**Line-following toy excavator truck**

**Who needs it**
- A toy brand that supplies discount and toy chains. The chains reopen prices every spring.
- For children from six, who draw a road with a felt pen and want a truck that drives it by itself.

**What it must do**
- It is a small tracked truck with a cab, and an excavator's upper works on its deck.
- It follows a black line, 4 to 10 mm wide, on white paper.
- It drives at 70 to 100 mm/s.
- The upper works turn, and boom and arm move. They keep any pose with a heaped bucket of play sand (2 g), also on a 10° slope.
- One set of batteries gives at least 30 minutes of driving.

**Size and mass**
- Truck without boom and bucket: at most 75 mm long and 45 mm wide.
- At most 65 mm high with the boom lowered, to suit the shelf box.
- At most 50 g with batteries.

**Safety and handling**
- Used indoors, on tables and floors, by children's hands.
- Batteries are reached only with a tool, and the fastener stays with the part that it holds.
- The battery compartment stays shut under the 90 N pull of EN 71-1, upward or backward.
- A child leaning on the cab roof with 50 N breaks nothing.

**Volume and cost**
- 200,000 a year.
- At most €4.00 ex works in the first year, and 3% less in each of the next two.
- No toy may need individual adjustment on the assembly line.

## Design

**Staying on a felt-pen line**

I start with the line, because it sets the drive. One sensor following the line's edge would be cheapest, but it needs a fixed threshold for "black", set toy by toy, and the brief forbids that. So I use two phototransistors, 11 mm apart, astride the line, with a red LED between them. Each half of a dual comparator compares its own sensor with a third of the other's signal. Only the ratio counts, so the paper's shade and ageing cells largely cancel out. The comparator and the motors' transistors aren't in the model yet.

The side that sees black stops its track. That takes two motors, but no steering linkage and no encoder. A 10 mm line leaves each sensor's axis only 0.5 mm outside its edge. On a 4 mm line the truck drifts 3.5 mm before an axis reaches black.

The tracks stand 33.4 mm apart. At 84 mm/s with one track stopped, the truck turns at 84/33.4 = 2.5 rad/s. The sensors lie 22 mm ahead of the middle of the ground contact, so they swing sideways at 55 mm/s. A track that coasts for a tenth of a second is 8 mm too far on. The drive must therefore stop when its current does.

**Six volts in a cab**

Two AAA cells weigh about 23 g, nearly half the allowance, and at 44.5 mm they leave no room for walls across a 45 mm truck. Four LR44 cells weigh 7.6 g, give 6 V and make a row 21.6 mm long across the cab. Their 20 ohms of inner resistance call for a frugal motor. I take a coreless one, 6 by 9 mm, with 30 ohms and about 25,000 rpm under load.

**From 25,000 rpm to walking pace**

The sprocket takes eight track lugs a turn, about 3.23 mm apart. With 128:1 it turns at 196 rpm: 196/60 × 8 × 3.23 = 84 mm/s. Three spur stages of 10 to 22 teeth give 10.6, and a single-start worm on a 12-tooth wheel gives the rest. Replacing the worm with spur gears would take more than three further stages, and the track could then drive the motor on. The worm's lead angle is atan(0.4/3.6) = 6.3°, so it holds once friction exceeds about 0.11. It also turns the motion from upright shafts to the level axle.

The price is efficiency, which I estimate at 22% overall. That gives 1.1 × 128 × 0.22 = 31 mN m per ampere. I estimate that a track asks 0.7 mN m straight on and 0.95 in a turn, against 1.2 rated and 1.9 with both motors stalled. One motor stalled alone gives 2.9. That twists the 1.5 mm axle to only 16 × 2.9/(π × 1.5³) = 4.4 MPa.

An idler gear stands between the motor and the first wheel. In direct mesh, 4.8 mm apart, the pinion under that wheel would run into the motor's housing. The spur teeth are module 0.3. The wheels overlap in steps, with 0.6 mm between them. Worm and gears are acetal; the worm wheel and the fast idler are nylon, so the hardest-sliding pairs mix two plastics. All are greased.

One carrier moulding holds both motors and six gear pins, so those centre distances come from one tool. The cover locates on a round hole and a slot, because two round holes would fight the scatter between two mouldings.

**Tracks that really drive**

I could hide driven wheels under the floor and let the tracks trail. That adds wheels and axles while the tracks are still paid for. Live tracks it is: soft TPE bands, 6.6 mm wide and 0.8 thick, moulded in their running outline. Low inner lugs engage eight sprocket teeth, so the drive needs no tension. The free wheels turn on stubs moulded on the chassis; the stub ends are heat-staked into caps, which saves eight wheel pins.

The 50 N on the roof acts 10 mm ahead of the front road wheels, so it tips the truck about 10° until the rings round the sensors land. The LED, which reaches down to 2 mm above the paper, then still clears it by about 0.3. If the push stays square to the roof, the rings take some 37 N and the front wheels 6.6 N each. At a stub's 2.8 mm section that is 6.6 × 3.25/2.16 = 10 MPa. Near a rear corner of the roof, the same push puts some 40 N on one wheel: 40 × 3.25/2.16 = 60 MPa, past ABS's yield. In the middle, a push that stays upright tips the truck further, off the front wheels and toward its nose.

**An excavator that holds its pose**

The price settles this. A powered boom needs a third motor, more gears and wires through the slew. Hand-posed joints need only friction, and no wire crosses the turret. An O-ring squeezed round the deck post brakes the slew. Slotted spring pins, 2 mm nominal, carry boom and arm: fast in the outer walls, stiff in the eye between. A plain pin would need a separate brake.

With a full bucket the boom asks about 3 mN m: 2 g at 90 mm is 1.8, and the rest is its own weight. I expect 60 from the pin, 25 at the arm and 14 at the slew. With the boom upright, its tip stands almost over the slew axis, so the turret doesn't yield to a sideways push there. I allow 5 N: 5 × 52/12.6 = 21 MPa in bending across the boom's flanges.

The boom is bent 42°. A straight one, lowered level over the cab, would hit the crossbar of the frame behind it. The turret's counterweight has a crowned rear, so its corners pass that frame all the way round. Arm and bucket are one piece, which saves a joint.

**Shutting in the button cells**

The cab's upper half is the battery cover. Six hooks hold its front, and one screw holds a tab at the rear. A 90 N pull upward puts 38 N on the tab: 38 × 5.8/11.25 = 20 MPa at the cab's rear wall. Backward, a 1 mm step in the body stops the tab after 0.2 mm, so the screw doesn't hold that pull alone. The screw has a waist and stays in the tab when loosened. To change cells, undo it, tilt the cover 2.2°, slide it back 1 mm and lift.

**Moulds and the order of building**

At 200,000 a year every plastic piece is injection moulded, with slides where windows, stubs or forks need them. ABS serves the shells and wheels. Drafted walls are mostly 1.1 to 1.45 mm thick. Gates on gear faces that run lie in wells 0.5 deep, so their stubs can't rub.

The chassis takes the worm pins, then the axles with their wheel and sprocket pressed on, then the axle bracket. The loaded carrier drops in; gears go on from the lowest up, and the cover shuts them in. Board, wheels and tracks follow. Motor leads, and the pair from the battery contacts, are soldered to the board in loops, so body and board lift out without unsoldering. Body, turret, boom, arm, cells and cover come last.

**Check against the brief**

- Line of 4 to 10 mm: to be tested, first at 10.
- Speed: 84 mm/s worked out on fresh cells; to be tested with real track friction. Cells at 1.25 V take 1 V, or 8,700 rpm, off the motors: about 55 mm/s, a miss. A regulated motor supply and quicker gearing have to be worked out.
- Poses: margins of about 20 or more on estimated friction; to be tested, also after wear.
- 30 minutes: 150 mAh at 72 mA is two hours on paper, but button cells give less at this drain. To be tested.
- Truck size: met, 67 by 40 mm of 75 by 45.
- Height, boom lowered: met, about 56 of 65 mm with the boom right down.
- Mass: 42 g estimated; to be weighed.
- Tool and captive fastener: met, by a cross-head screw whose 1.7 mm thread can't drop through the tab's 1.45 mm hole.
- 90 N upward: 20 MPa at the tab, against ABS's yield of about 42; to be tested. A pull at the roof's rear edge puts 67 N there: 35 MPa before any notch, so the root needs a fillet first.
- 90 N backward: an estimated 26 MPa at the tab's root. That is above what I'd allow for lasting load, but the pull is short. To be tested.
- 50 N on the roof: missed near a rear corner, with 60 MPa in one stub; 10 MPa in the middle, if the push stays square to the roof. Stubs of 3.8 mm, with thicker shoulders, and bores and caps to suit, would bring the 60 down to 24; the whole path, and the tipping, are then to be tested.
- Use on tables: a fall from one isn't worked out; to be drop-tested.
- No individual adjustment: there is no trimmer. Sensors of one group differ by up to 2:1, and the comparison allows 3:1 over white; to be tested with such pairs.
- €4.00 and the later cuts: not costed; parts, moulds and labour must be priced before release. The unpowered boom, one-piece arm and staked wheels serve them.

Weak spots I accept: staked wheels can't be replaced. The chassis pegs may enter the carrier as a light press. The battery contacts' catches undo easily until their leads are soldered. Still open: lifted off the paper, the truck may run on, because the switch is its only sure stop. The circuit needs a cut-off for when both sensors go dark.

design.py (build123d, millimetres) builds the pieces and their assembly, and ends with product, the parts list, where each made piece names the folder of its shop programs. Its other words: bodies: what moves as one, the first standing still; joins: how the copies of a body hold; joints: a tree, each at 0 in the pose drawn; after: joints that move first; holds_by: the pair that keeps a setting, or hand, or load; flexible: thin and springy; couples: gears, screws, belts and cables; rolls: how it runs on the floor; cables: drawn only; order: each copy with the way it comes from, and how far; show: about six seconds of the product at work; set: formed after fitting; along: threaded on before the wire is fixed; yearly: how many are made in a year; spec: the ratings, loads, sizes and flows of such a product; turn: leaves its place by turning; lead: screwed in along its way; drives: what moves each axis; tools: tool points with their payload. Part 1 of 2:

FILE: design.py
"""Line-following toy excavator truck. It drives toward -y; +x is its left side."""
from functools import cache
from math import acos, atan2, cos, degrees, hypot, pi, radians, sin, tan

from build123d import *


# ---- general
WALL, RIB, DRAFT, RELIEF = 1.2, 1.0, 0.7, 0.25
SIDES = (1, -1)  # left, right
SCREW_D, SCREW_L, SCREW_HEAD_D, SCREW_HEAD_H, SCREW_PITCH = 1.7, 6, 3.2, 1.4, 0.765
PILOT_D, PILOT_L, CLEAR_D, BOSS_D = 1.36, 5.8, 2.0, 3.5  # screw bosses
SNUG, PINION_TIGHT = 0.01, 0.02  # interference of steel in plastic; on axle and motor shaft a knurl takes up the holes' scatter
PLAY, PEG_PLAY = 0.2, 0.05  # of a moulded pivot, and of a locating peg
O_BORE, O_CORD, O_SEAT_D = 4, 1, 5.7  # an O-ring, squeezed inside its seat, brakes the slew
PIVOT_D, PIVOT_FREE_D, PIVOT_BITE, PIVOT_WALL, PIVOT_SLOT, PIVOT_TAPER = 2, 2.3, 0.08, 0.2, 0.3, 0.4  # ISO 13337 spring pins, sprung into holes of their nominal size, carry and brake boom and arm
PIVOT_L, PIVOT_LEAD, EYE_EASE = {"boom": 12, "arm": 6}, 0.2, 0.02  # their holes are blind on the right and open on the left, and a little wider in the eye that turns
GATE_WELL_D, GATE_WELL_H, GATE_WELL_DRAFT = 1.4, 0.5, 10  # a gate on a face that runs lies in a well, so its vestige stays below that face
GATE_R = {"gear": 1.5, "idler gear": 0.95, "worm wheel": 1.2, "sprocket": 2.3, "idler wheel": 2.7}  # from the axis
UPRIGHT = (Align.CENTER, Align.CENTER, Align.MIN)

# ---- body
FRONT, REAR = -33.5, 33.5
DECK_HALF, DECK_FRONT, DECK_Z, TAIL_Z, SILL_Z = 16.4, -13, 25.7, 9.3, 16.7
CAB_HALF, CAB_NOSE, CAB_REAR, CAB_CROWN, CAB_R = 18.1, -33.1, -9.8, 1.1, 2.4
BUMPER_Z, BUMPER_TOP, BUMPER_OUT, BELT_Z = 7.3, 10.9, 0.4, 22.7
ARCH = [(-26.4, BUMPER_Z), (-25.2, 13), (-22.6, 15.3), (-10, SILL_Z), (24.5, SILL_Z), (28.4, 14.8), (29.4, TAIL_Z)]
LAMP_X, LAMP_Z, PLATE_HALF, PLATE_Z = (9.1, 12.9, 15.4), (13.2, 15.8), 4.8, (12, 16.3)
GRILLE_Z, GRILLE_HALF, FOG_X, FOG_Z = (18.1, 19.1, 20.1), 3.2, (12, 15), (8.2, 10.1)
DOOR_Y, DOOR_Z, DOOR_TOP, SEAM_W, SEAM_DEPTH = -18.4, 17.6, 35.2, 0.4, 0.15
TANK_Y, TANK_Z, TANK_OUT, STRAP_Y, BOTTLE_Y = (-4.4, 5.3), (16.9, 22.5), 1.2, (-3, 3.9), (-8.5, -6.2)
NOSE_SCREW, TAIL_SCREWS = (0, -27.8), [(s * 6, 29.3) for s in SIDES]
TENON_X, TENON_Y, TENON_W = 13.2, (-23.6, 6.5), 1.3

# ---- cab top
ROOF_Z, ROOF_R, CAB_WALL, WINDOW_DEPTH = 37.5, 1.3, 1.45, 0.5
CAB_TOP_ROWS = [(BELT_Z, 17.85, -32.9, -10.3), (ROOF_Z, 17.4, -31.5, -11.2)]  # z, half width, nose, rear
SCREEN_HALF, SCREEN_Z = 14.7, (23.3, 36)
DOOR_WINDOW = [(-28.4, 34), (-20, 34.2), (-20, 27.4), (-23.2, 26.7), (-25.1, 24.4), (-29.1, 24.3)]
QUARTER_WINDOW = [(-17.3, 34.1), (-13.7, 34.1), (-13.7, 25.6), (-17.3, 26)]
ROOF_RIB_X, ROOF_RIB_Y, HATCH = (-13.3, -7.4, -1.6, 13.3), (-29.6, -12.6), (0.8, 10.2, -29.4, -19)
HOOKS_X, HOOK_Y, HOOK_SLIDE, HOOK_W, HOOK_NECK, HOOK_TOE = [s * x for s in SIDES for x in (4, 7.5, 11)], -30.2, 1.0, 1.4, 2, 1.4
LID_SCREW, TAB_HALF, TAB_T, TAB_ROOT, TAB_END, CUP_D = (0, -4.7), 5.4, 2.5, -11.9, -1.5, 3.8
TAB_STOP_H, LID_TILT = 1, 2.2  # a step behind the tab keeps the cover from sliding off its hooks; unscrewed, the cover tilts over it by so many degrees
TAB_Z = DECK_Z - TAB_T
CUP_Z = TAB_Z + RIB
GUSSETS_X, GUSSET_Y, GUSSET_T = (-4.5, -1.5, 1.5, 4.5), -13.7, 1.45
LID_SCREW_L, NECK_D, NECK_L, CAPTIVE_D = 8, 1.2, 4.7, 1.45  # the cover's screw rises 3.7 on its waist; it is out of the body after 3.3, with its thread still under the tab
LID_BOSS_Z = CUP_Z - NECK_L
CELL_D, CELL_H, CELLS, CELL_Y, CELL_Z = 11.6, 5.4, 4, -19.8, 26.4  # IEC LR44
TROUGH_R, TROUGH_HALF, END_WALL_TOP, END_WALL_HALF, END_WALL_T = 5.95, 12.6, 35.1, 4.1, 1.6
CELL_STOP_X, CELL_STOP_Y, CELL_STOP_TOP = 11.1, (2.7, 3.9), 30  # in a knock the cells meet these ribs after 0.3, before a tongue yields
CONTACT_T, CONTACT_W, CONTACT_R, TAIL_W = 0.15, 5, 0.6, 1.8
CATCH, TAIL_L, TAIL_FLARE, EYE_UP = 0.6, 2.5, 18, 1.5  # a kink in the tail snaps under the cab's floor; the lead, soldered across the slot, locks it
CONTACT_LEAN, CONTACT_TIP_BEND, CONTACT_TIP, CONTACT_BITE = 15, 45, 1.6, 0.1
CONTACT_PRELOAD = 11  # degrees; with the bite, 1.4 mm at each tongue, which still presses on four cells of the least height, 5.0
CLIP_PRELOAD = 3  # degrees; the clip's outer jaw is sprung 0.7 mm against the wall
CLIP_EASE = 0.1  # the clip's bow is wider than the wall; it bears outside at the wall's top and inside, lower down, at the tongue's knee, so it can't rock

# ---- boom rest
REST_Y, REST_X, POST_W, POST_T, REST_TOP, BAR_Z, BAR_T = -7.3, 8.8, 3.3, 2.6, 50.4, (41.1, 44.4), 1.6
PEG_D, PEG_L, FOOT_H = 3.5, 5, 0.7  # pegs, cemented into the deck

# ---- turret; rows are z, x0, x1, y0, y1, corner radius
SLEW_Y, SLEW_TURN, TURRET_Z, TURRET_TOP, CHANNEL_Z, CHANNEL_HALF, CHANNEL_R = 15, 4, 26, 35.9, 32, 3.5, 2.2
ENGINE = [(TURRET_Z, -16.6, -4.2, 3.6, 17.2, 1), (30.2, -16.5, -4.3, 3.7, 17.1, 1), (35.1, -11.4, -4.9, 6.4, 16.9, 1)]  # foot, foot of the round shoulder, top
WEIGHT = [(TURRET_Z, -15, 15, 15.8, 29, 1.2), (32.2, -14.9, 14.9, 15.9, 28.9, 1.2), (TURRET_TOP, -13.5, 13.5, 19.6, 25.6, 1.2)]
SHOULDER = [(0, 0), (0.3, 0.07), (0.55, 0.2), (0.77, 0.41), (0.92, 0.68), (1, 1)]  # shares of a shoulder's rise and of its set-back
WEIGHT_CROWN, TAIL_LIFT = 1.8, [(26, TURRET_Z), (32, 29)]  # the counterweight's lower edge rises toward the rear
WAIST = [(TURRET_Z, -8, 10, 4.6, 22, 0.5), (CHANNEL_Z, -8, 10, 4.7, 22, 0.5)]
CABIN = [(TURRET_Z, 5.6, 15.4, 2.8, 18.8, 0.7), (34.6, 5.7, 15.3, 2.9, 18.7, 0.7), (35.6, 5.75, 15.25, 3.9, 18.65, 0.7), (46.8, 5.9, 15.1, 6.4, 18.5, 0.7), (47.3, 6.4, 14.6, 7, 18, 0.7)]
CABIN_SCREEN = (7.6, 13.4, 36.4, 45.8)
CABIN_WINDOWS = [[(8.1, 45.6), (12, 45.6), (11.6, 36.2), (5.4, 36.2)], [(14.6, 45.6), (17.4, 45.6), (17.4, 38.8), (14.6, 38.8)]]
CABIN_DOOR, WEIGHT_PANEL = (4.6, 12.4, 28.4, 34.6), (21.4, 27.4, 28, 32)
CABIN_ROOF = (7.6, 13.4, 8.4, 16.6)
RING_D, RING_TOP, WELL_D, WELL_Z, POST_D, WASHER_D = 8, 34.2, 5.6, 31.2, 4, 5
POST_TOP, O_SEAT_H = WELL_Z + 0.25, 1.3  # slew post
LIFT_Y, LIFT_Z, CHEEK_T, CHEEK_R, CHEEK_FLARE = 23.5, 41.3, 3, 2.6, 0.4
CHEEK_FACE = CHANNEL_HALF + 0.1
CHEEK_OUT = CHEEK_FACE + CHEEK_T

# ---- boom, about its pivot with the lower leg along z
BOOM_HALF, BOOM_WEB, FLANGE, BOOM_LOWER, BOOM_UPPER, BOOM_BEND, BOOM_LEAN = 2.6, 1.6, 1.4, 28, 31.5, 42, 14
ROOT_FRONT, ROOT_BACK, ELBOW_HALF, NECK_HALF, BOOM_BOSS_D, BOOM_BOSS_HALF = 4.2, 7.7, 3.8, 2.6, 6, CHEEK_FACE - PLAY / 2
EYE_R, FORK_HALF, SLOT_HALF, SLOT_DEPTH, EYE_HUB_D, EYE_HUB_H = 3.1, 3.5, 1.5, 5, 5, 0.45
EYE_OUT = FORK_HALF + EYE_HUB_H
BOOM_TIP = (-BOOM_UPPER * sin(radians(BOOM_BEND)), BOOM_LOWER + BOOM_UPPER * cos(radians(BOOM_BEND)))

# ---- bucket arm, about its pivot; points are y, z. Arm and bucket are one moulding
ARM_HALF, ARM_EYE_R, ARM_EYE_HALF = 1.3, 3, SLOT_HALF - PLAY / 2
ARM_BEAM = [(8.2, 2.8), (2.9, 5.5), (-3, 6.2), (-10.7, 5.5), (-15.9, 2.4), (-24.5, 0.8), (-29.8, 0.2), (-29.8, -1.2), (-11.6, -0.4), (-2.4, -0.9), (1.6, 2.8)]
RAM_FOOT, RAM_HEAD, RAM_D, ROD_D, KNOB_R, BARREL = (-11.1, 5.7), (-27, 4.4), 3.5, 1.6, 1.9, (0.14, 0.66)
BUCKET_LINK = [(-26.1, 4.2), (-28.4, 4.4), (-29.6, 2), (-33.2, 3.4), (-34.9, -0.3), (-26.1, -0.3)]
BUCKET = [(-27.2, -1.4), (-31.6, 0.3), (-39.7, 0.3), (-36.7, -11), (-34.5, -14)]
BUCKET_HALF, BUCKET_R, BUCKET_WALL, BUCKET_RIM = 7.2, 3.2, 1.1, 1.6
LIP = [(-36.1, -10.6), (-38.1, -12.2), (-37.7, -14.3), (-34.5, -14.3), (-34.5, -13.4)]
TOOTH, TOOTH_W, TEETH_X = [(-35.5, -14.3), (-32.5, -14.3), (-32.5, -13.5), (-34.3, -12.6)], 1.6, (-4.6, -1.6, 1.6, 4.6)

TRACK_X, TRACK_W, BAND_T, BAND_EDGE, TRACK_GRIP = 16.7, 6.6, 0.8, 0.3, 0.05
TRACK_BOWS = (0.9, 0, 0.3, 1.3)  # how far the front, ground, rear and upper runs bow out
LUGS, GUIDE_W, GUIDE_H, LUG_TIP, LUG_FLANK = 35, 1.1, 0.7, 0.8, 25  # low lugs along the middle of the band's inside run in the wheels' grooves
SPROCKET_Z, SPROCKET_TIP_R, SPROCKET_GAP = 8, 3.65, 0.9  # teeth in the sprocket's groove drive the lugs, so the band needs no tension
ROAD_R, END_R, WHEEL_W, GROOVE_W, WAIST_D, DISH = 5.1, 3.8, 6.2, 1.5, 5.7, 1.1
ROAD_Z = ROAD_R + BAND_T
IDLER, SPROCKET, ROAD = (-19.3, 9.3), (23, 8.5), [(y, ROAD_Z) for y in (-9.8, 2, 13.8)]
STUB_D, STUB_PLAY, SHOULDER_D, END_PLAY, SPOKES = 2.8, 0.2, 3.8, 0.15, 5
CAP_D, CAP_H, PIP_D, STUD_D = 4, 0.8, 1.5, 2  # a stud on each stub is heat-staked into the hub cap that keeps its wheel on
STUB_END = TRACK_X + WHEEL_W / 2 - DISH + END_PLAY
PAN_GAP = 0.25  # between a band and the rim of the pan that closes it behind the wheels
AXLE_D, AXLE_L, AXLE_X, AXLE_SLOT, AXLE_LEAD = 1.5, 18.4, 0.9, 1.7, 0.25

# ---- chassis
TUB_HALF, TUB_WALL, TUB_Y, FLOOR_Z, TUB_TOP, STEP_Y, STEP_Z = 11.9, 1.1, (-25.5, 27.4), 2.6, 17, 19.8, 11.6
FLOOR_TOP, NOSE_CUT = FLOOR_Z + TUB_WALL, 2.4
LEDGE_HALF, LEDGE_END, LUG_W, BEARING_X = 14.7, 9, 4.2, 1.9
BOARD_SCREWS, LUG_Z, BOARD_RIB_Y = [(s * 7, -4) for s in SIDES], 8.8, -22
HOOD_D, HOOD_H, SKID_Y = 6.5, 0.4, (-17, -13)  # rings round the sensors and ribs behind them, under the floor

# ---- gearing: 10/22 three times and a single-start worm on 12 teeth, 128:1; gears, pins and stubs are greased
MODULE, PINION_Z, IDLER_Z, WHEEL_Z, SHIFT, BACKLASH = 0.3, 10, 14, 22, 0.25, 0.08  # tooth counts
ADDENDUM = 1.15  # modules; long teeth stay in mesh when the load takes up the bores' play
WORM_MODULE, WORM_WHEEL_Z, WORM_PITCH_D, WORM_Z = 0.4, 12, 3.6, (6.6, 11)
WORM_LEAD = pi * WORM_MODULE
WORM_GROOVE = (WORM_LEAD + BACKLASH) / 2  # at the pitch line; half of the backlash comes off the thread, and half off the wheel's teeth
FACE, PINION_FACE, CLUSTER_FACE, LEVEL, LOW_WHEEL_Z, WORM_FACE = 1.1, 1.7, 2.1, 1.7, 14.1, 1.4  # wheels that overlap lie 0.6 apart, and float 0.25
ROW_X, IDLER_SWING, MOTOR_SWING = 5, 20, 24
PIN_D, PIN_BORE, PIN_TOP, PIN_POINT, PIN_LEAD, HUB_D = 1, 1.05, 20.4, 0.1, 0.3, 3
PIN_L = {"idler": 5, "gear": 10, "worm": 16}  # ISO 2338 dowel pins, each shut in between its seat's floor and the gear cover
STAGE = MODULE * (PINION_Z + WHEEL_Z) / 2
WORM_Y = SPROCKET[0] - WORM_PITCH_D / 2 - WORM_MODULE * (WORM_WHEEL_Z / 2 + SHIFT)
SECOND_Y, FIRST_Y = WORM_Y - STAGE, WORM_Y - 2 * STAGE
IDLER_GAP, MOTOR_GAP = MODULE * ((IDLER_Z + WHEEL_Z) / 2 - SHIFT), MODULE * ((IDLER_Z + PINION_Z) / 2 + SHIFT)
IDLER_XY = (ROW_X - IDLER_GAP * sin(radians(IDLER_SWING)), FIRST_Y - IDLER_GAP * cos(radians(IDLER_SWING)))
MOTOR_XY = (IDLER_XY[0] + MOTOR_GAP * cos(radians(MOTOR_SWING)), IDLER_XY[1] - MOTOR_GAP * sin(radians(MOTOR_SWING)))
RATIO = (WHEEL_Z / PINION_Z) ** 3 * WORM_WHEEL_Z
MOTOR_D, MOTOR_L, MOTOR_FACE, SHAFT_D, SHAFT_L, NOSE_D = 6, 9, 14.9, 0.8, 4, 2.2
MOTOR_OHMS, CELL_OHMS = 30, 20  # of one winding, and of the four cells
HOUSING_R, HOUSING_TOP, SHELF_Z, SHELF_END, CARRIER_HALF, COVER_Z = 3.95, 17.1, 13.4, 15.9, 10.5, 19.2
POCKET_HALF = 2.1
LOCATOR_D, LOCATOR_H, CARRIER_PEG, COVER_PEG = 1.5, 2.5, (8.4, FIRST_Y + STAGE / 2), (8, 5.2)  # two pegs place the carrier in the chassis, and two the cover on the carrier
PEG_SLOT_L, PIN_ROOM_D = 2, 1.2  # in the gear cover: the right peg's slot, and the holes over the six pins that the carrier places
PINION_ROOM_D, IDLER_WELL_D = 2.7, 2.7  # the cover's holes clear the pinions' gates, and the narrow idler's gate well runs all round its bore
COVER_SCREWS = [(0, 0.6), (0, WORM_Y - STAGE / 2)]
CARRIER_SCREW, CARRIER_SEAT = COVER_SCREWS[1], 5.4  # from below, against the worms' thrust
BRIDGE_Y, BRACKET_LEG_Y, BRACKET_FOOT_Z = (21.7, 27), (20.3, 25.7), 6.4

# ---- board and optics
BOARD_Z, BOARD_T, BOARD_HALF, BOARD_Y, BOARD_CORNER = LUG_Z + WALL, 1, 10.2, (-23.9, -1.6), 1.2
OPTICS_Y, SENSOR_X, LAMP_D, LAMP_H, LEAD_PITCH = -19.8, 5.5, 3, 5.2, 2.54  # T-1 package
SENSORS, EMITTER = [(s * SENSOR_X, OPTICS_Y) for s in SIDES], (0, OPTICS_Y)
SENSOR_DROP, LED_DROP = 1.4, 2.8  # below the board; the LED's dome comes through the floor, to light the paper under both sensors
SLEEVE_D, SLEEVE_L, SLEEVE_GRIP, LEAD_HOLE = 4.4, 4.6, 0.3, 0.9
SWITCH_Y, SWITCH_SIZE, LEVER, SWITCH_TRAVEL, SWITCH_PINS, SWITCH_LEGS, LEG_HOLE = -10, (8.6, 4.4, 4.5), (2, 1.5, 4), 2, (-2, 0, 2), (-4.1, 4.1), 1.5
MOTOR_PADS, SUPPLY_PADS, WIRE_HOLE = (1.1, 3.3, -3.1), (8.6, -17.4), 0.8  # x of minus, x of plus, y; x, y


# ---------------------------------------------------------------- sketches
def plan(z, x0, x1, y0, y1, r=0):
    """A level rectangle."""
    with BuildSketch(Plane.XY.offset(z)) as s:
        with Locations(((x0 + x1) / 2, (y0 + y1) / 2)):
            RectangleRounded(abs(x1 - x0), abs(y1 - y0), r) if r else Rectangle(abs(x1 - x0), abs(y1 - y0))
    return s.sketch


def discs(plane, centres, d):
    """Circles on a plane, or level at a height."""
    with BuildSketch(plane if isinstance(plane, Plane) else Plane.XY.offset(plane)) as s:
        with Locations(*centres):
            Circle(d / 2)
    return s.sketch


def outline(plane, points, r=0, corners=None):
    """A polygon, with all or the listed corners rounded."""
    area = sum(a[0] * b[1] - a[1] * b[0] for a, b in zip(points, [*points[1:], points[0]]))
    with BuildSketch(plane) as s:
        Polygon(*(points if area > 0 else points[::-1]), align=None)
        if r:
            chosen = [points[k] for k in corners] if corners else points
            fillet([v for v in s.vertices() if any(hypot(v.X - a, v.Y - b) < 1e-4 for a, b in chosen)], r)
    return s.sketch


def rect(a0, a1, b0, b1):
    return [(a0, b0), (a1, b0), (a1, b1), (a0, b1)]


def side(x):
    """The plane at x, with y and z as its coordinates."""
    return Plane.YZ.offset(x)


def across(y):
    """The plane at y, with x and z as its coordinates; it faces forward."""
    return Plane.XZ.offset(-y)


def both(x, y):
    return [(s * x, y) for s in SIDES]


def cab_plan(z, half, nose, rear, inset=0):
    """The cab's outline with its crowned front."""
    half, nose, rear = half - inset, nose + inset, rear - inset
    with BuildSketch(Plane.XY.offset(z)) as s:
        with BuildLine():
            ThreePointArc((-half, nose + CAB_CROWN), (0, nose), (half, nose + CAB_CROWN))
            Polyline((half, nose + CAB_CROWN), (half, rear), (-half, rear), (-half, nose + CAB_CROWN))
        make_face()
        fillet(s.vertices().group_by(Axis.Y)[0], CAB_R - inset)
        fillet(s.vertices().group_by(Axis.Y)[-1], max(1.4 - inset, 0.3))
    return s.sketch


def crowned(z, x0, x1, y0, y1, r):
    """A level rectangle whose rear side bulges."""
    with BuildSketch(Plane.XY.offset(z)) as s:
        with BuildLine():
            ThreePointArc((x1, y1), ((x0 + x1) / 2, y1 + WEIGHT_CROWN), (x0, y1))
            Polyline((x0, y1), (x0, y0), (x1, y0), (x1, y1))
        make_face()
        fillet(s.vertices(), r)
    return s.sketch


def teeth(z, count, module=MODULE, shift=0.0, addendum=ADDENDUM):
    """Involute teeth of 20 degrees, one of them on +x."""
    pitch, angle = module * count / 2, radians(20)
    base, root, tip = pitch * cos(angle), pitch - module * (addendum + 0.25 - shift), pitch + module * (addendum + shift - 0.8 * max(shift, 0))
    involute = lambda r: tan(acos(min(base / r, 1))) - acos(min(base / r, 1))
    half = lambda r: (module * (pi / 2 + 2 * shift * tan(angle)) - BACKLASH / 2) / (2 * pitch) + involute(pitch) - involute(r)
    start = max(base, root)
    with BuildSketch(Plane.XY.offset(z)) as s:
        with BuildLine():
            for k in range(count):
                at = lambda r, way, n=k: (r * cos(2 * pi * n / count + way * half(r)), r * sin(2 * pi * n / count + way * half(r)))
                for way in SIDES:
                    ThreePointArc(at(start, way), at((start + tip) / 2, way), at(tip, way))
                    if start > root:
                        Line(at(root, way), at(start, way))
                Line(at(tip, -1), at(tip, 1))
                Line(at(root, 1), at(root, -1, k + 1))
        make_face()
    return s.sketch


def band(x, grow):
    """The track's inner face, grown outward."""
    wheels = [(*IDLER, END_R - TRACK_GRIP), (*ROAD[0], ROAD_R), (*ROAD[-1], ROAD_R), (*SPROCKET, END_R - TRACK_GRIP)]
    on = lambda w, a: (w[0] + (w[2] + grow) * cos(a), w[1] + (w[2] + grow) * sin(a))
    runs = []  # the angles at which each run leaves its wheel and meets the next
    for a, b, bow in zip(wheels, [*wheels[1:], wheels[0]], TRACK_BOWS):
        span = hypot(b[0] - a[0], b[1] - a[1])
        turn = 2 * atan2(2 * bow, span)
        normal = atan2(b[1] - a[1], b[0] - a[0]) - acos((a[2] - b[2]) * cos(turn) / span)
        runs.append((normal - turn, normal + turn))
    with BuildSketch(side(x)) as s:
        with BuildLine():
            for k, (wheel, (leaves, meets), bow) in enumerate(zip(wheels, runs, TRACK_BOWS)):
                wrap, end = (leaves - runs[k - 1][1]) % (2 * pi), on(wheels[(k + 1) % len(wheels)], meets)
                arc = ThreePointArc(on(wheel, leaves - wrap), on(wheel, leaves - wrap / 2), on(wheel, leaves))
                TangentArc(arc @ 1, end, tangent=arc % 1) if bow else Line(arc @ 1, end)
        make_face()
    return s.sketch


# ---------------------------------------------------------------- outer forms; inset gives the room inside
@cache
def body_form(inset=0.0):
    low = 4 if inset else 0
    lean = lambda h: h * tan(radians(DRAFT))
    with BuildPart() as p:
        half, rear = DECK_HALF - inset + lean(low), REAR - inset + lean(low)
        extrude(plan(TAIL_Z - low, -half, half, DECK_FRONT + inset, rear, max(1.5 - inset, 0.3)), DECK_Z - inset - TAIL_Z + low, taper=DRAFT)
        if not inset:
            fillet(p.edges().group_by(Axis.Z)[-1], 0.7)
        loft([cab_plan(BUMPER_Z - low, CAB_HALF, CAB_NOSE, CAB_REAR, inset - lean(low)), cab_plan(BELT_Z - inset, CAB_HALF, CAB_NOSE, CAB_REAR, inset + lean(BELT_Z - BUMPER_Z - inset))])
    return p.part


@cache
def under_arch():
    """All that lies below the body's lower edge."""
    points = [(-60, -30), (-60, BUMPER_Z), *ARCH, (60, TAIL_Z), (60, -30)]
    with BuildPart() as p:
        extrude(outline(side(0), points, 2.5, (3, 4, 6, 7)), 50, both=True)
    return p.part


@cache
def trough_form(grow=0.0):
    """The cells' trough, open upward."""
    r, half, lean = TROUGH_R + grow, TROUGH_HALF + grow, 0.12
    with BuildPart() as p:
        with BuildSketch(side(0)):
            with BuildLine():
                ThreePointArc((CELL_Y - r, CELL_Z), (CELL_Y, CELL_Z - r), (CELL_Y + r, CELL_Z))
                Polyline((CELL_Y + r, CELL_Z), (CELL_Y + r + lean, END_WALL_TOP + 1), (CELL_Y - r - lean, END_WALL_TOP + 1), (CELL_Y - r, CELL_Z))
            make_face()
        extrude(amount=half + 1, both=True)
        extrude(plan(END_WALL_TOP + 2, -half, half, -40, 0), -18, taper=0.6, mode=Mode.INTERSECT)
    return p.part


@cache
def cab_top_form(inset=0.0):
    (z0, *low), (z1, *high) = CAB_TOP_ROWS
    row = lambda z: cab_plan(z, *(a + (b - a) * (z - z0) / (z1 - z0) for a, b in zip(low, high)), inset)
    with BuildPart() as p:
        loft([row(z0 - (3 if inset else 0)), row(z1 - inset)])
        fillet(p.edges().group_by(Axis.Z)[-1], max(ROOF_R - inset, 0.25))
    return p.part


@cache
def under_tail():
    """All that lies below the turret's lower edge."""
    (y0, z0), (y1, z1) = TAIL_LIFT
    with BuildPart() as p:
        extrude(outline(side(0), [(-60, 0), (-60, z0), (y0, z0), (y1, z1), (60, z1), (60, 0)]), 50, both=True)
    return p.part


@cache
def turret_form(inset=0.0):
    def shrunk(row, by, down):
        z, x0, x1, y0, y1, r = row
        return z - down, x0 + by, x1 - by, y0 + by, y1 - by, 0.3 if inset else r

    with BuildPart() as p:
        # counterweight and engine housing: drafted walls under round shoulders
        for shape, (foot, knee, top) in ((crowned, WEIGHT), (plan, ENGINE)):
            foot, knee, top = shrunk(foot, inset, 2 * bool(inset)), shrunk(knee, inset, inset / 6), shrunk(top, inset * 0.7, inset)
            loft([shape(*foot), shape(*knee)])
            loft([shape(knee[0] + (top[0] - knee[0]) * rise, *(a + (b - a) * back for a, b in zip(knee[1:], top[1:]))) for rise, back in SHOULDER])
        for rows in (WAIST, CABIN[:-1] if inset else CABIN):
            drops = [2 * bool(inset), *[inset / 2] * (len(rows) - 2), inset * 0.8]
            loft([plan(*shrunk(row, inset, down)) for row, down in zip(rows, drops)], ruled=True)
        w, z = CHANNEL_HALF + inset, CHANNEL_Z - inset
        extrude(outline(across(32), [(-w, z), (w, z), (w + 0.06 - 0.12 * bool(inset), z + 6), (-w - 0.06 + 0.12 * bool(inset), z + 6)], CHANNEL_R + inset, (0, 1)), 17, mode=Mode.SUBTRACT)
    return p.part


def pivot_bore(centre, kind, outer, reach=1):
    """The seats of a pivot pin in two cheeks, along x; the pin comes from the left."""
    r, end = PIVOT_D / 2, -PIVOT_L[kind] / 2 - 0.05
    points = [(end, 0), (end, r), (outer - PIVOT_LEAD, r), (outer + 0.1, r + PIVOT_LEAD), (outer + reach, r + PIVOT_LEAD), (outer + reach, 0)]
    with BuildPart() as p:
        revolve(outline(Plane((0, *centre)), points), Axis((0, *centre), (1, 0, 0)))
    return p.part


def eye_bore(half):
    """The seat of a pivot pin in the eye between the cheeks, about x, with a lead-in at each end."""
    r = (PIVOT_D + EYE_EASE) / 2
    with BuildPart() as p:
        revolve(outline(Plane.XY, [(-half, 0), (-half, r + PIVOT_LEAD), (PIVOT_LEAD - half, r), (half - PIVOT_LEAD, r), (half, r + PIVOT_LEAD), (half, 0)]), Axis.X)
    return p.part


@cache
def bucket_form(inset=0.0):
    """The bucket; its room runs out through the mouth."""
    beyond = lambda a, b: (b[0] + (b[0] - a[0]) * bool(inset), b[1] + (b[1] - a[1]) * bool(inset))
    with BuildSketch(side(0)) as s:
        add(outline(Plane.XY, [beyond(BUCKET[1], BUCKET[0]), *BUCKET[1:-1], beyond(BUCKET[-2], BUCKET[-1])], BUCKET_R, (2,)))
        if inset:
            offset(amount=-inset, kind=Kind.INTERSECTION)
    with BuildPart() as p:
        extrude(s.sketch, BUCKET_HALF - inset + 0.2 * bool(inset), both=True, taper=0 if inset else DRAFT)
        if inset:
            half = BUCKET_HALF - inset
            extrude(outline(Plane.XY, [(-half - 0.1, -20), (half + 0.1, -20), (half - 0.2, -42), (0.2 - half, -42)]), 20, both=True, mode=Mode.INTERSECT)
    return p.part


# ---------------------------------------------------------------- yellow mouldings
def make_body():
    plate_z, deck_in = BELT_Z - WALL, DECK_Z - WALL
    with BuildPart() as p:
        add(body_form())
        # bumper, with sunk fog lamps and step
        with BuildPart(mode=Mode.PRIVATE) as bumper:
            loft([cab_plan(BUMPER_Z, CAB_HALF, CAB_NOSE, CAB_REAR, -BUMPER_OUT), cab_plan(BUMPER_TOP, CAB_HALF, CAB_NOSE, CAB_REAR, 0.06 - BUMPER_OUT)])
            fillet(bumper.edges().group_by(Axis.Z)[-1], 0.25)
            for x0, x1 in (FOG_X, (-FOG_X[1], -FOG_X[0]), (-PLATE_HALF + 0.4, PLATE_HALF - 0.4)):
                extrude(outline(across(-30), rect(x0, x1, *FOG_Z), 0.3), 5, mode=Mode.SUBTRACT)
            split(bisect_by=across(ARCH[0][0] + 2), keep=Keep.TOP)
        add(bumper.part)
        # lamps, number plate and grille bars stand proud of the front
        pads = [(-PLATE_HALF, PLATE_HALF, *PLATE_Z, 0.35)] + [(-GRILLE_HALF, GRILLE_HALF, z - 0.25, z + 0.25, 0.15) for z in GRILLE_Z]
        pads += [(s * a, s * b, *LAMP_Z, h) for s in SIDES for a, b, h in ((LAMP_X[0], LAMP_X[1], 0.3), (LAMP_X[1], LAMP_X[2], 0.45))]
        for x0, x1, z0, z1, h in pads:
            with BuildPart(mode=Mode.PRIVATE) as pad:
                extrude(cab_plan(z0, CAB_HALF, CAB_NOSE, CAB_REAR, 0.1 - h), z1 - z0)
                extrude(plan(z0, x0, x1, FRONT - 1, -31), z1 - z0, mode=Mode.INTERSECT)
            add(pad.part)
        # door seams
        for s in SIDES:
            for seam in (rect(DOOR_Y - SEAM_W / 2, DOOR_Y + SEAM_W / 2, DOOR_Z, BELT_Z + 1), rect(-23, CAB_REAR - 1.5, DOOR_Z - SEAM_W, DOOR_Z)):
                extrude(outline(side(s * (CAB_HALF - 0.15 - SEAM_DEPTH)), seam), s, mode=Mode.SUBTRACT)
        # strapped tank and air bottle, on the right side only
        for y0, y1, out in ((*TANK_Y, TANK_OUT - RELIEF), *((y - 0.45, y + 0.45, TANK_OUT) for y in STRAP_Y)):
            extrude(outline(across(y1), rect(-DECK_HALF - out, -DECK_HALF + 0.6, *TANK_Z), 1.1, (0, 3)), y1 - y0)
        with BuildPart(mode=Mode.PRIVATE) as bottle:
            extrude(outline(side(-DECK_HALF + 0.6), rect(*BOTTLE_Y, *TANK_Z), 1.05), -0.6 - TANK_OUT)
            fillet(bottle.edges().group_by(Axis.X)[0], 0.9)
        add(bottle.part)
        add(body_form(WALL), mode=Mode.SUBTRACT)
        add(under_arch(), mode=Mode.SUBTRACT)
        # cell trough and the end walls that carry the contacts
        with BuildPart(mode=Mode.PRIVATE) as trough:
            add(trough_form(WALL))
            split(bisect_by=Plane.XY.offset(plate_z + 0.1), keep=Keep.BOTTOM)
            extrude(plan(plate_z, -TROUGH_HALF - 1.1, TROUGH_HALF + 1.1, CELL_Y - TROUGH_R - WALL, CELL_Y + TROUGH_R + WALL, 0.5), DECK_Z - plate_z, taper=DRAFT)
            for s in SIDES:
                extrude(plan(plate_z, s * (TROUGH_HALF - 1), s * (TROUGH_HALF + END_WALL_T), CELL_Y - END_WALL_HALF, CELL_Y + END_WALL_HALF), END_WALL_TOP - plate_z, taper=0.6)
        add(trough.part)
        add(trough_form(), mode=Mode.SUBTRACT)
        for s in SIDES:
            x = TROUGH_HALF + END_WALL_T
            extrude(plan(plate_z - 1, s * x, s * (x + 1.1), CELL_Y - TAIL_W / 2 - 0.15, CELL_Y + TAIL_W / 2 + 0.15), 3, mode=Mode.SUBTRACT)
        # stops for the cells on both sides of each tongue, sloped to lead them in
        foot = CELL_Z - TROUGH_R + 0.3
        for s in SIDES:
            with BuildPart(mode=Mode.PRIVATE) as stops:
                for way in SIDES:
                    extrude(plan(foot, s * (CELL_STOP_X - 0.06), s * (TROUGH_HALF + 0.5), *(CELL_Y + way * y for y in CELL_STOP_Y)), END_WALL_TOP - foot, taper=0.6)
                split(bisect_by=Plane((s * CELL_STOP_X, 0, CELL_STOP_TOP), z_dir=(-2 * s, 0, 1)), keep=Keep.BOTTOM)
            add(stops.part)
        for x in HOOKS_X:
            extrude(plan(plate_z - 1, x - HOOK_W / 2 - 0.15, x + HOOK_W / 2 + 0.15, HOOK_Y - 0.1, HOOK_Y + HOOK_NECK + HOOK_SLIDE + 0.2), 3, mode=Mode.SUBTRACT)
        # sunk seat for the cab top's tab, with the step that stops it
        extrude(plan(deck_in + 0.1, -TAB_HALF - 1.9, TAB_HALF + 1.9, DECK_FRONT + 0.6, TAB_END + HOOK_SLIDE + 1.3, 1), TAB_Z - RIB - deck_in - 0.1)
        extrude(plan(DECK_Z, -TAB_HALF - 0.2, TAB_HALF + 0.2, TAB_ROOT - 0.25, TAB_END + HOOK_SLIDE + 0.2, 0.5), -TAB_T, mode=Mode.SUBTRACT)
        extrude(plan(TAB_Z, -TAB_HALF - 0.2, TAB_HALF + 0.2, TAB_END + PLAY, TAB_END + HOOK_SLIDE + 0.2), TAB_STOP_H)
        for x in GUSSETS_X:
            extrude(plan(DECK_Z, x - GUSSET_T / 2 - 0.15, x + GUSSET_T / 2 + 0.15, CELL_Y, TAB_ROOT + 0.5), -TAB_T, taper=DRAFT, mode=Mode.SUBTRACT)
        # the loosened screw hangs in a slot above its boss, and slides back with the cover
        slot = lambda z, half: plan(z, -half, half, LID_SCREW[1] - half, LID_SCREW[1] + HOOK_SLIDE + half, half - 0.1)
        extrude(slot(TAB_Z - RIB, CLEAR_D / 2 + RIB), LID_BOSS_Z - TAB_Z, taper=0.6)
        extrude(discs(LID_BOSS_Z - RIB, [LID_SCREW], BOSS_D), NECK_L - LID_SCREW_L - 0.7, taper=0.6)
        extrude(slot(TAB_Z, CLEAR_D / 2 + 0.05), LID_BOSS_Z - TAB_Z, taper=0.6, mode=Mode.SUBTRACT)
        extrude(discs(LID_BOSS_Z, [LID_SCREW], PILOT_D), NECK_L - LID_SCREW_L - 0.8, taper=0.6, mode=Mode.SUBTRACT)
        # sockets for the boom rest, and the slew post
        sockets = both(REST_X, REST_Y)
        extrude(discs(deck_in, sockets, PEG_D + PLAY + 2 * RIB), WALL - PEG_L - RIB, taper=0.6)
        extrude(discs(DECK_Z, sockets, PEG_D + PLAY), -PEG_L, taper=0.6, mode=Mode.SUBTRACT)
        with BuildPart(mode=Mode.PRIVATE) as post:
            with Locations((0, SLEW_Y, DECK_Z)):
                Cone(POST_D / 2 + 0.05, POST_D / 2, POST_TOP - DECK_Z, align=UPRIGHT)
            chamfer(post.edges().group_by(Axis.Z)[-1], 0.3)
        add(post.part)
        extrude(discs(POST_TOP, [(0, SLEW_Y)], PILOT_D), -7, taper=0.6, mode=Mode.SUBTRACT)
        # bosses and tenons that meet the chassis
        for (x, y), top, foot, way in ((NOSE_SCREW, plate_z, TUB_TOP, -1), *((at, deck_in, STEP_Z, 1) for at in TAIL_SCREWS)):
            extrude(discs(top, [(x, y)], BOSS_D + 0.25), foot - top, taper=0.6)
            extrude(plan(top, x - 0.6, x + 0.6, y, way * (REAR - 1)), foot + 1 - top, taper=0.6)
            extrude(discs(foot, [(x, y)], PILOT_D), PILOT_L, taper=0.6, mode=Mode.SUBTRACT)
        for s in SIDES:
            for y, top, wall in zip(TENON_Y, (plate_z, deck_in), (CAB_HALF, DECK_HALF)):
                extrude(plan(top, s * (TENON_X - 1.3), s * (wall - 0.8), y - 0.6, y + 0.6), TUB_TOP - top, taper=0.6)
                extrude(plan(TUB_TOP, s * TENON_X - TENON_W / 2, s * TENON_X + TENON_W / 2, y - RIB / 2, y + RIB / 2), -1.1, taper=5)
    return p.part


def make_cab_top():
    with BuildPart() as p:
        add(cab_top_form())
        # windows lie sunk in the walls
        with BuildPart(mode=Mode.PRIVATE) as windows:
            extrude(outline(across(-29), rect(-SCREEN_HALF, SCREEN_HALF, *SCREEN_Z), 0.5), 6)
            for s in SIDES:
                for window in (DOOR_WINDOW, QUARTER_WINDOW):
                    extrude(outline(side(s * 16), window, 0.6), s * 3)
            add(cab_top_form(WINDOW_DEPTH), mode=Mode.SUBTRACT)
        add(windows.part, mode=Mode.SUBTRACT)
        # the doors' seams run on between and over the windows
        y0, y1, front = DOOR_Y - SEAM_W / 2, DOOR_Y + SEAM_W / 2, DOOR_WINDOW[0][0]
        seam = [(y0, BELT_Z - 1), (y1, BELT_Z - 1), (y1, DOOR_TOP), (front, DOOR_TOP), (front, DOOR_TOP - SEAM_W), (y0, DOOR_TOP - SEAM_W)]
        with BuildPart(mode=Mode.PRIVATE) as seams:
            for s in SIDES:
                extrude(outline(side(s * 16), seam), s * 3)
            add(cab_top_form(SEAM_DEPTH), mode=Mode.SUBTRACT)
        add(seams.part, mode=Mode.SUBTRACT)
        # roof ribs and hatch
        for x in ROOF_RIB_X:
            extrude(plan(ROOF_Z, x - 0.55, x + 0.55, *ROOF_RIB_Y), 0.35, taper=30)
        extrude(plan(ROOF_Z, *HATCH, 0.8), 0.7, taper=30)
        add(cab_top_form(CAB_WALL), mode=Mode.SUBTRACT)
        extrude(plan(BELT_Z, -DECK_HALF, DECK_HALF, DECK_FRONT - 0.3, 0), DECK_Z - BELT_Z, mode=Mode.SUBTRACT)
        # tab with the screw's cup and gussets up the rear wall, front hooks, and ribs that keep the cells down
        toe, ceiling = BELT_Z - WALL - 0.1, ROOF_Z - CAB_WALL
        extrude(plan(DECK_Z, -TAB_HALF, TAB_HALF, TAB_ROOT, TAB_END), -TAB_T)
        extrude(discs(DECK_Z, [LID_SCREW], CUP_D), CUP_Z - DECK_Z, mode=Mode.SUBTRACT)
        extrude(discs(DECK_Z, [LID_SCREW], CAPTIVE_D), -TAB_T, mode=Mode.SUBTRACT)
        for x in GUSSETS_X:
            extrude(plan(ceiling + 0.2, x - GUSSET_T / 2, x + GUSSET_T / 2, GUSSET_Y, TAB_ROOT + 0.3), TAB_Z - ceiling - 0.2, taper=0.6)
        tip, heel = HOOK_Y - HOOK_SLIDE + 0.1, toe - 0.1 - HOOK_TOE
        hook = [(-31.7, BELT_Z), (HOOK_Y, BELT_Z), (HOOK_Y, toe), (tip, toe - 0.1), (tip, heel), (HOOK_Y + HOOK_NECK, heel), (HOOK_Y + HOOK_NECK + 0.3, ceiling + 0.2), (-30.3, ceiling + 0.2)]
        for x in HOOKS_X:
            with BuildPart(mode=Mode.PRIVATE) as rib:
                extrude(outline(side(x), hook, 0.25, (2,)), 1, both=True)
                extrude(plan(ceiling + 0.2, x - HOOK_W / 2 - 0.08, x + HOOK_W / 2 + 0.08, -40, -20), -18, taper=0.6, mode=Mode.INTERSECT)
            add(rib.part)
        for y in (CELL_Y - 2, CELL_Y + 2):
            extrude(plan(ceiling, -CELLS * CELL_H / 2, CELLS * CELL_H / 2, y - RIB / 2, y + RIB / 2), CELL_Z + CELL_D / 2 - ceiling, taper=0.6)
    return p.part


def make_boom_rest():
    """Its origin is the middle of its feet, on the deck."""
    top, (bar0, bar1) = REST_TOP - DECK_Z, (z - DECK_Z for z in BAR_Z)
    with BuildPart() as p:
        for s in SIDES:
            x = s * REST_X
            extrude(outline(across(0), rect(x - POST_W / 2, x + POST_W / 2, 0, top), 0.8, (2, 3)), POST_T / 2, both=True)
        fillet([e for e in p.edges() if abs(e.center().Y) > POST_T / 2 - 0.01 and e.center().Z > 0], 0.5)
        extrude(outline(across(0), rect(-REST_X, REST_X, bar0, bar1)), BAR_T / 2, both=True)
        for s in SIDES:
            x = s * REST_X
            extrude(plan(0, x - POST_W / 2 - 0.6, x + POST_W / 2 + 0.6, -POST_T / 2 - 0.55, POST_T / 2 + 0.55, 0.5), FOOT_H)
        extrude(discs(0, both(REST_X, 0), PEG_D), -PEG_L)
        chamfer(p.edges().group_by(Axis.Z)[0], 0.3)
    return p.part

def make_turret():
    axis = [(0, SLEW_Y)]
    with BuildPart() as p:
        add(turret_form())
        # cabin windows, door and roof panel, and the panel behind the cabin
        x0, x1, z0, z1 = CABIN_SCREEN
        (low_z, _, _, low_y, *_), (high_z, _, cabin_x, high_y, *_) = CABIN[2:4]
        slope = lambda z: low_y + (high_y - low_y) * (z - low_z) / (high_z - low_z) + RELIEF
        extrude(outline(side(x0), [(slope(z0), z0), (slope(z1), z1), (0, z1), (0, z0)]), x1 - x0, mode=Mode.SUBTRACT)
        for window in CABIN_WINDOWS:
            extrude(outline(side(cabin_x - 0.15), window, 0.4), 1, mode=Mode.SUBTRACT)
        extrude(outline(side(cabin_x), rect(*CABIN_DOOR), 0.5), 0.45)
        extrude(outline(side(WEIGHT[1][2] - 0.2), rect(*WEIGHT_PANEL), 0.6), 0.65)
        extrude(plan(CABIN[-1][0], *CABIN_ROOF, 0.6), RELIEF, taper=25)
        add(turret_form(WALL), mode=Mode.SUBTRACT)
        add(under_tail(), mode=Mode.SUBTRACT)
        # slew bearing: a ring round the screw's well, and a sleeve on the body's post, with a seat for the O-ring in its mouth
        extrude(discs(WELL_Z - WALL, axis, RING_D), CHANNEL_Z - WELL_Z + WALL)
        extrude(discs(CHANNEL_Z, axis, RING_D), RING_TOP - CHANNEL_Z, taper=5)
        extrude(discs(WELL_Z - WALL, axis, RING_D), DECK_Z - WELL_Z + WALL, taper=DRAFT)
        extrude(discs(RING_TOP, axis, WELL_D), WELL_Z - RING_TOP, taper=1, mode=Mode.SUBTRACT)
        with Locations((0, SLEW_Y, DECK_Z)):
            Cone((POST_D + PLAY) / 2 + 0.05, (POST_D + PLAY) / 2, POST_TOP - DECK_Z, align=UPRIGHT, mode=Mode.SUBTRACT)
            Cylinder(O_SEAT_D / 2, O_SEAT_H, align=UPRIGHT, mode=Mode.SUBTRACT)
            Cone(O_SEAT_D / 2 + 0.2, O_SEAT_D / 2, 0.3, align=UPRIGHT, mode=Mode.SUBTRACT)
        # cheeks for the boom's pin
        for s in SIDES:
            with BuildPart(mode=Mode.PRIVATE) as cheek:
                with BuildSketch(side(s * CHANNEL_HALF)):
                    add(outline(Plane.XY, [(LIFT_Y - CHEEK_R - CHEEK_FLARE, TURRET_TOP - 0.6), (LIFT_Y + CHEEK_R + CHEEK_FLARE, TURRET_TOP - 0.6), (LIFT_Y + CHEEK_R, LIFT_Z + CHEEK_R), (LIFT_Y - CHEEK_R, LIFT_Z + CHEEK_R)], 2, (2, 3)))
                extrude(amount=s * (CHEEK_T + 0.3))
                extrude(plan(TURRET_TOP - 0.6, s * (CHANNEL_HALF + 0.04), s * (CHANNEL_HALF + CHEEK_T + 0.2), 15, 35), 10, taper=0.6, mode=Mode.INTERSECT)
                fillet([e for e in cheek.faces().sort_by(Axis.X)[-1 if s > 0 else 0].edges() if e.center().Z > TURRET_TOP], 0.6)
            add(cheek.part)
        add(pivot_bore((LIFT_Y, LIFT_Z), "boom", CHEEK_OUT), mode=Mode.SUBTRACT)
    return p.part


def fork_slot(length=10):
    """The room between the eyes at the boom's tip."""
    way = Vector(0, -sin(radians(BOOM_BEND)), cos(radians(BOOM_BEND)))
    half = lambda along: SLOT_HALF + along * tan(radians(0.6))
    end = length - SLOT_DEPTH
    with BuildPart() as p:
        plane = Plane((0, *BOOM_TIP), x_dir=(1, 0, 0), z_dir=Vector(1, 0, 0).cross(way))
        extrude(outline(plane, [(-half(-SLOT_DEPTH), -SLOT_DEPTH), (half(-SLOT_DEPTH), -SLOT_DEPTH), (half(end), end), (-half(end), end)]), EYE_R + 1, both=True)
    return p.part


def make_boom():
    bend = radians(BOOM_BEND)
    tip = lambda along, back: (BOOM_TIP[0] - along * sin(bend) + back * cos(bend), BOOM_TIP[1] + along * cos(bend) + back * sin(bend))
    rise = ELBOW_HALF * tan(bend / 2)
    beam = [(-ROOT_FRONT, -ROOT_FRONT), (ROOT_BACK, -2.2), (ELBOW_HALF, BOOM_LOWER + rise), tip(0, NECK_HALF), tip(0, -NECK_HALF), (-ELBOW_HALF, BOOM_LOWER - rise)]
    with BuildSketch() as profile:
        add(outline(Plane.XY, beam))
        for corner, r in ((0, 3.4), (1, 1), (2, 3)):
            fillet(profile.vertices().sort_by_distance((*beam[corner], 0))[0], r)
    with BuildSketch() as panel:
        add(profile.sketch)
        offset(amount=-FLANGE, kind=Kind.INTERSECTION)
        with Locations(BOOM_TIP):
            Circle(SLOT_DEPTH + 1.4, mode=Mode.SUBTRACT)
    with BuildPart() as p:
        extrude(side(0) * profile.sketch, BOOM_HALF, both=True, taper=4)
        fillet([e for e in p.edges() if abs(e.center().X) > BOOM_HALF - 0.01], 0.45)
        for s in SIDES:
            extrude(side(s * BOOM_WEB / 2) * panel.sketch, s * BOOM_HALF, mode=Mode.SUBTRACT)
        # boss
        extrude(discs(side(0), [(0, 0)], BOOM_BOSS_D), BOOM_BOSS_HALF, both=True)
        chamfer([e for e in p.edges() if abs(e.center().X) > BOOM_BOSS_HALF - 0.01], 0.15)
        add(eye_bore(BOOM_BOSS_HALF), mode=Mode.SUBTRACT)
        # fork for the bucket arm
        with BuildPart(mode=Mode.PRIVATE) as eyes:
            extrude(discs(side(0), [BOOM_TIP], 2 * EYE_R), FORK_HALF, both=True, taper=1)
            fillet([e for e in eyes.edges() if abs(e.center().X) > FORK_HALF - 0.01], 0.45)
            for s in SIDES:
                extrude(discs(side(s * FORK_HALF), [BOOM_TIP], EYE_HUB_D), s * EYE_HUB_H, taper=45)
        add(eyes.part)
        add(fork_slot(), mode=Mode.SUBTRACT)
        add(pivot_bore(BOOM_TIP, "arm", EYE_OUT), mode=Mode.SUBTRACT)
    return p.part


def make_bucket_arm():
    foot, head = Vector(0, *RAM_FOOT), Vector(0, *RAM_HEAD)
    ram, length = Plane(foot, x_dir=(1, 0, 0), z_dir=head - foot), (head - foot).length
    with BuildPart() as p:
        with BuildSketch(side(0)):
            add(outline(Plane.XY, ARM_BEAM, 0.7, (0, 3)))
            for corner in ARM_BEAM[1:3]:
                fillet(vertices().sort_by_distance((*corner, 0))[0], 10)
        extrude(amount=ARM_HALF, both=True)
        # eye
        extrude(discs(side(0), [(0, 0)], 2 * ARM_EYE_R), ARM_EYE_HALF, both=True)
        add(eye_bore(ARM_EYE_HALF), mode=Mode.SUBTRACT)
        # the ram and its links are relief
        with BuildPart(mode=Mode.PRIVATE) as barrel:
            extrude(discs(ram.offset(BARREL[0] * length), [(0, 0)], RAM_D), (BARREL[1] - BARREL[0]) * length)
            fillet(barrel.edges().filter_by(GeomType.CIRCLE), 0.8)
        add(barrel.part)
        extrude(discs(ram, [(0, 0)], ROD_D), length)
        extrude(outline(side(0), BUCKET_LINK, 0.9, (3,)), ARM_HALF - 0.1, both=True)
        for centre, r in ((RAM_FOOT, KNOB_R), (RAM_HEAD, KNOB_R - 0.4)):
            with BuildPart(mode=Mode.PRIVATE) as knob:
                extrude(discs(side(0), [centre], 2 * r), ARM_HALF + 0.4, both=True)
                fillet(knob.edges().filter_by(GeomType.CIRCLE), 0.5)
            add(knob.part)
        # bucket with its lip, the rims along its mouth, and teeth
        add(bucket_form())
        top, low = Vector(BUCKET[0]), Vector(BUCKET[-1])
        back = lambda corner, toward: tuple(corner + (Vector(toward) - corner).normalized() * BUCKET_RIM)[:2]
        for s in SIDES:
            with BuildSketch(side(s * BUCKET_HALF)):
                add(outline(Plane.XY, [BUCKET[0], back(top, BUCKET[1]), back(low, BUCKET[-2]), BUCKET[-1]]))
                offset(amount=-0.1, kind=Kind.INTERSECTION)
            extrude(amount=s * RELIEF, taper=15)
        extrude(outline(side(0), LIP), BUCKET_HALF, both=True, taper=DRAFT)
        add(bucket_form(BUCKET_WALL), mode=Mode.SUBTRACT)
        for x in TEETH_X:
            extrude(outline(side(x), TOOTH), TOOTH_W / 2, both=True)
    return p.part


# ---------------------------------------------------------------- black mouldings
@cache
def tub_room(grow=0.0):
    half, (front, rear) = TUB_HALF - TUB_WALL + grow, TUB_Y
    with BuildPart() as p:
        extrude(plan(TUB_TOP + 1, -half - 0.05, half + 0.05, front + TUB_WALL - grow, rear - TUB_WALL + grow), FLOOR_TOP - grow - TUB_TOP - 1, taper=0.6)
        chamfer([e for e in p.edges().group_by(Axis.Z)[0] if abs(e.center().X) < 1], NOSE_CUT - 0.5 + grow / 2)
    return p.part


def locator(x, y, z, height):
    """An upright locating peg with a pointed end."""
    r = LOCATOR_D / 2 - height * tan(radians(0.5))
    with BuildPart() as p:
        revolve(outline(Plane((x, y, z), (1, 0, 0), (0, -1, 0)), [(0, 0), (LOCATOR_D / 2, 0), (r, height - 0.5), (r - PIN_LEAD, height), (0, height)]), Axis((x, y, z), (0, 0, 1)))
    return p.part


def hub_cap(staked):
    """The end of a wheel stub, about z: the staked cap, or the stud of the same volume that is moulded."""
    r = CAP_D / 2
    with BuildPart() as cap:
        revolve(outline(Plane.XZ, [(0, 0), (r, 0), (r, CAP_H / 2), (r - 0.5, CAP_H), (PIP_D / 2, CAP_H), (PIP_D / 2 - RELIEF, CAP_H + RELIEF), (0, CAP_H + RELIEF)]), Axis.Z)
    with BuildPart() as stud:
        extrude(discs(0, [(0, 0)], STUD_D), cap.part.volume / (pi * STUD_D**2 / 4), taper=0.5)
    return cap.part if staked else stud.part


def make_chassis(staked=True):
    (front, rear), lean, axle_y, axle_z = TUB_Y, 0.2, *SPROCKET
    with BuildPart() as p:
        extrude(outline(side(0), [(front, TUB_TOP), (front + lean, FLOOR_Z + NOSE_CUT), (front + lean + NOSE_CUT, FLOOR_Z), (rear - lean - NOSE_CUT, FLOOR_Z), (rear - lean, FLOOR_Z + NOSE_CUT), (rear, STEP_Z), (STEP_Y, STEP_Z), (STEP_Y - lean, TUB_TOP)], 1.2, (1, 2, 3, 4)), TUB_HALF, both=True)
        extrude(plan(TUB_TOP, -LEDGE_HALF, LEDGE_HALF, front, LEDGE_END, 0.6), -WALL)
        # each side wall fills its track's outline, as a pan whose rim reaches out to the band; the axle bracket closes its rear end
        with BuildPart(mode=Mode.PRIVATE) as pans:
            for s in SIDES:
                extrude(band(s * (TUB_HALF - TUB_WALL), -PAN_GAP), TRACK_X - TRACK_W / 2 - PAN_GAP - TUB_HALF + TUB_WALL, dir=(s, 0, 0))
                extrude(band(s * TUB_HALF, -PAN_GAP - RIB), TRACK_W, dir=(s, 0, 0), mode=Mode.SUBTRACT)
            split(bisect_by=across(STEP_Y - 0.3), keep=Keep.TOP)
        add(pans.part)
        add(tub_room(), mode=Mode.SUBTRACT)
        for s in SIDES:
            for y in TENON_Y:
                extrude(plan(TUB_TOP, s * TENON_X - TENON_W / 2 - 0.1, s * TENON_X + TENON_W / 2 + 0.1, y - RIB / 2 - 0.1, y + RIB / 2 + 0.1), -WALL, mode=Mode.SUBTRACT)
        # lugs for the body
        for (x, y), wall, top in ((NOSE_SCREW, front + 0.5, TUB_TOP), *((at, rear - 0.5, STEP_Z) for at in TAIL_SCREWS)):
            extrude(plan(top, x - LUG_W / 2, x + LUG_W / 2, wall, y + (LUG_W / 2 if y > 0 else -LUG_W / 2), 0.4), -WALL)
            extrude(discs(top, [(x, y)], CLEAR_D), -WALL, mode=Mode.SUBTRACT)
        # wheel stubs
        for s in SIDES:
            extrude(discs(side(s * TUB_HALF), [IDLER, *ROAD], SHOULDER_D), s * (TRACK_X - WHEEL_W / 2 - END_PLAY - TUB_HALF))
            extrude(discs(side(s * TUB_HALF), [IDLER, *ROAD], STUB_D + 0.06), s * (STUB_END - TUB_HALF), taper=0.5)
        with Locations(*[outward(s, STUB_END, y, z) for s, y, z in STUBS]):
            add(hub_cap(staked))
        # axle bearings: a slot in each side wall and in two ribs
        for s in SIDES:
            with BuildPart(mode=Mode.PRIVATE) as rib:
                extrude(plan(FLOOR_TOP, s * BEARING_X - 0.65, s * BEARING_X + 0.65, axle_y - 2.2, rear), STEP_Z - FLOOR_TOP, taper=0.6)
                add(tub_room(0.4), mode=Mode.INTERSECT)
            add(rib.part)
        with BuildSketch(side(0)):
            add(outline(Plane.XY, [(axle_y - AXLE_SLOT / 2, axle_z), (axle_y + AXLE_SLOT / 2, axle_z), (axle_y + AXLE_SLOT / 2 + 0.05, STEP_Z), (axle_y - AXLE_SLOT / 2 - 0.05, STEP_Z)]))
            with Locations(SPROCKET):
                Circle(AXLE_SLOT / 2)
        extrude(amount=TUB_HALF, both=True, mode=Mode.SUBTRACT)
        # seats for the worms' pins, the carrier and the board
        extrude(discs(FLOOR_TOP, both(ROW_X, WORM_Y), HUB_D), WORM_Z[0] - END_PLAY - FLOOR_TOP)
        extrude(discs(PIN_TOP - PIN_L["worm"], both(ROW_X, WORM_Y), PIN_D - SNUG), 4, mode=Mode.SUBTRACT)
        for at in both(*CARRIER_PEG):
            add(locator(*at, FLOOR_TOP, LOCATOR_H))
        extrude(discs(FLOOR_TOP, BOARD_SCREWS, BOSS_D + 0.2), LUG_Z - FLOOR_TOP, taper=DRAFT)
        extrude(discs(LUG_Z, BOARD_SCREWS, PILOT_D), FLOOR_TOP - LUG_Z, taper=0.6, mode=Mode.SUBTRACT)
        for s in SIDES:
            extrude(plan(FLOOR_TOP, s * (BOARD_HALF - 1.8), s * (TUB_HALF - 0.5), BOARD_RIB_Y - 0.55, BOARD_RIB_Y + 0.55), BOARD_Z - FLOOR_TOP, taper=0.6)
        extrude(discs(FLOOR_TOP, [CARRIER_SCREW], CUP_D + 2 * RIB), CARRIER_SEAT - FLOOR_TOP)
        extrude(discs(FLOOR_Z, [CARRIER_SCREW], CUP_D), CARRIER_SEAT - WALL - FLOOR_Z, mode=Mode.SUBTRACT)
        extrude(discs(CARRIER_SEAT, [CARRIER_SCREW], CLEAR_D), -WALL, mode=Mode.SUBTRACT)
        for x, y in both(*MOTOR_XY):  # stops that keep the motors up in their seats
            extrude(plan(FLOOR_TOP, x - 1.2, x + 1.2, y + MOTOR_D / 2 - 1.3, y + MOTOR_D / 2 - 0.3), MOTOR_FACE - MOTOR_L - 0.1 - FLOOR_TOP)
        # the optics and the switch lever look through the floor
        extrude(discs(FLOOR_Z + HOOD_H, SENSORS, HOOD_D), -2 * HOOD_H, taper=5)
        for x, _ in SENSORS:
            extrude(plan(FLOOR_Z, x - 0.6, x + 0.6, *SKID_Y, 0.55), -HOOD_H - 0.1, taper=15)
        extrude(discs(FLOOR_Z - 1, SENSORS, SLEEVE_D + 0.3), TUB_WALL + 1, mode=Mode.SUBTRACT)
        extrude(discs(FLOOR_Z, [EMITTER], LAMP_D + 1), TUB_WALL, mode=Mode.SUBTRACT)
        run = (LEVER[0] + SWITCH_TRAVEL + 1) / 2
        extrude(plan(FLOOR_Z, -(LEVER[1] + 1) / 2, (LEVER[1] + 1) / 2, SWITCH_Y - run, SWITCH_Y + run, 0.4), TUB_WALL, mode=Mode.SUBTRACT)
    return p.part
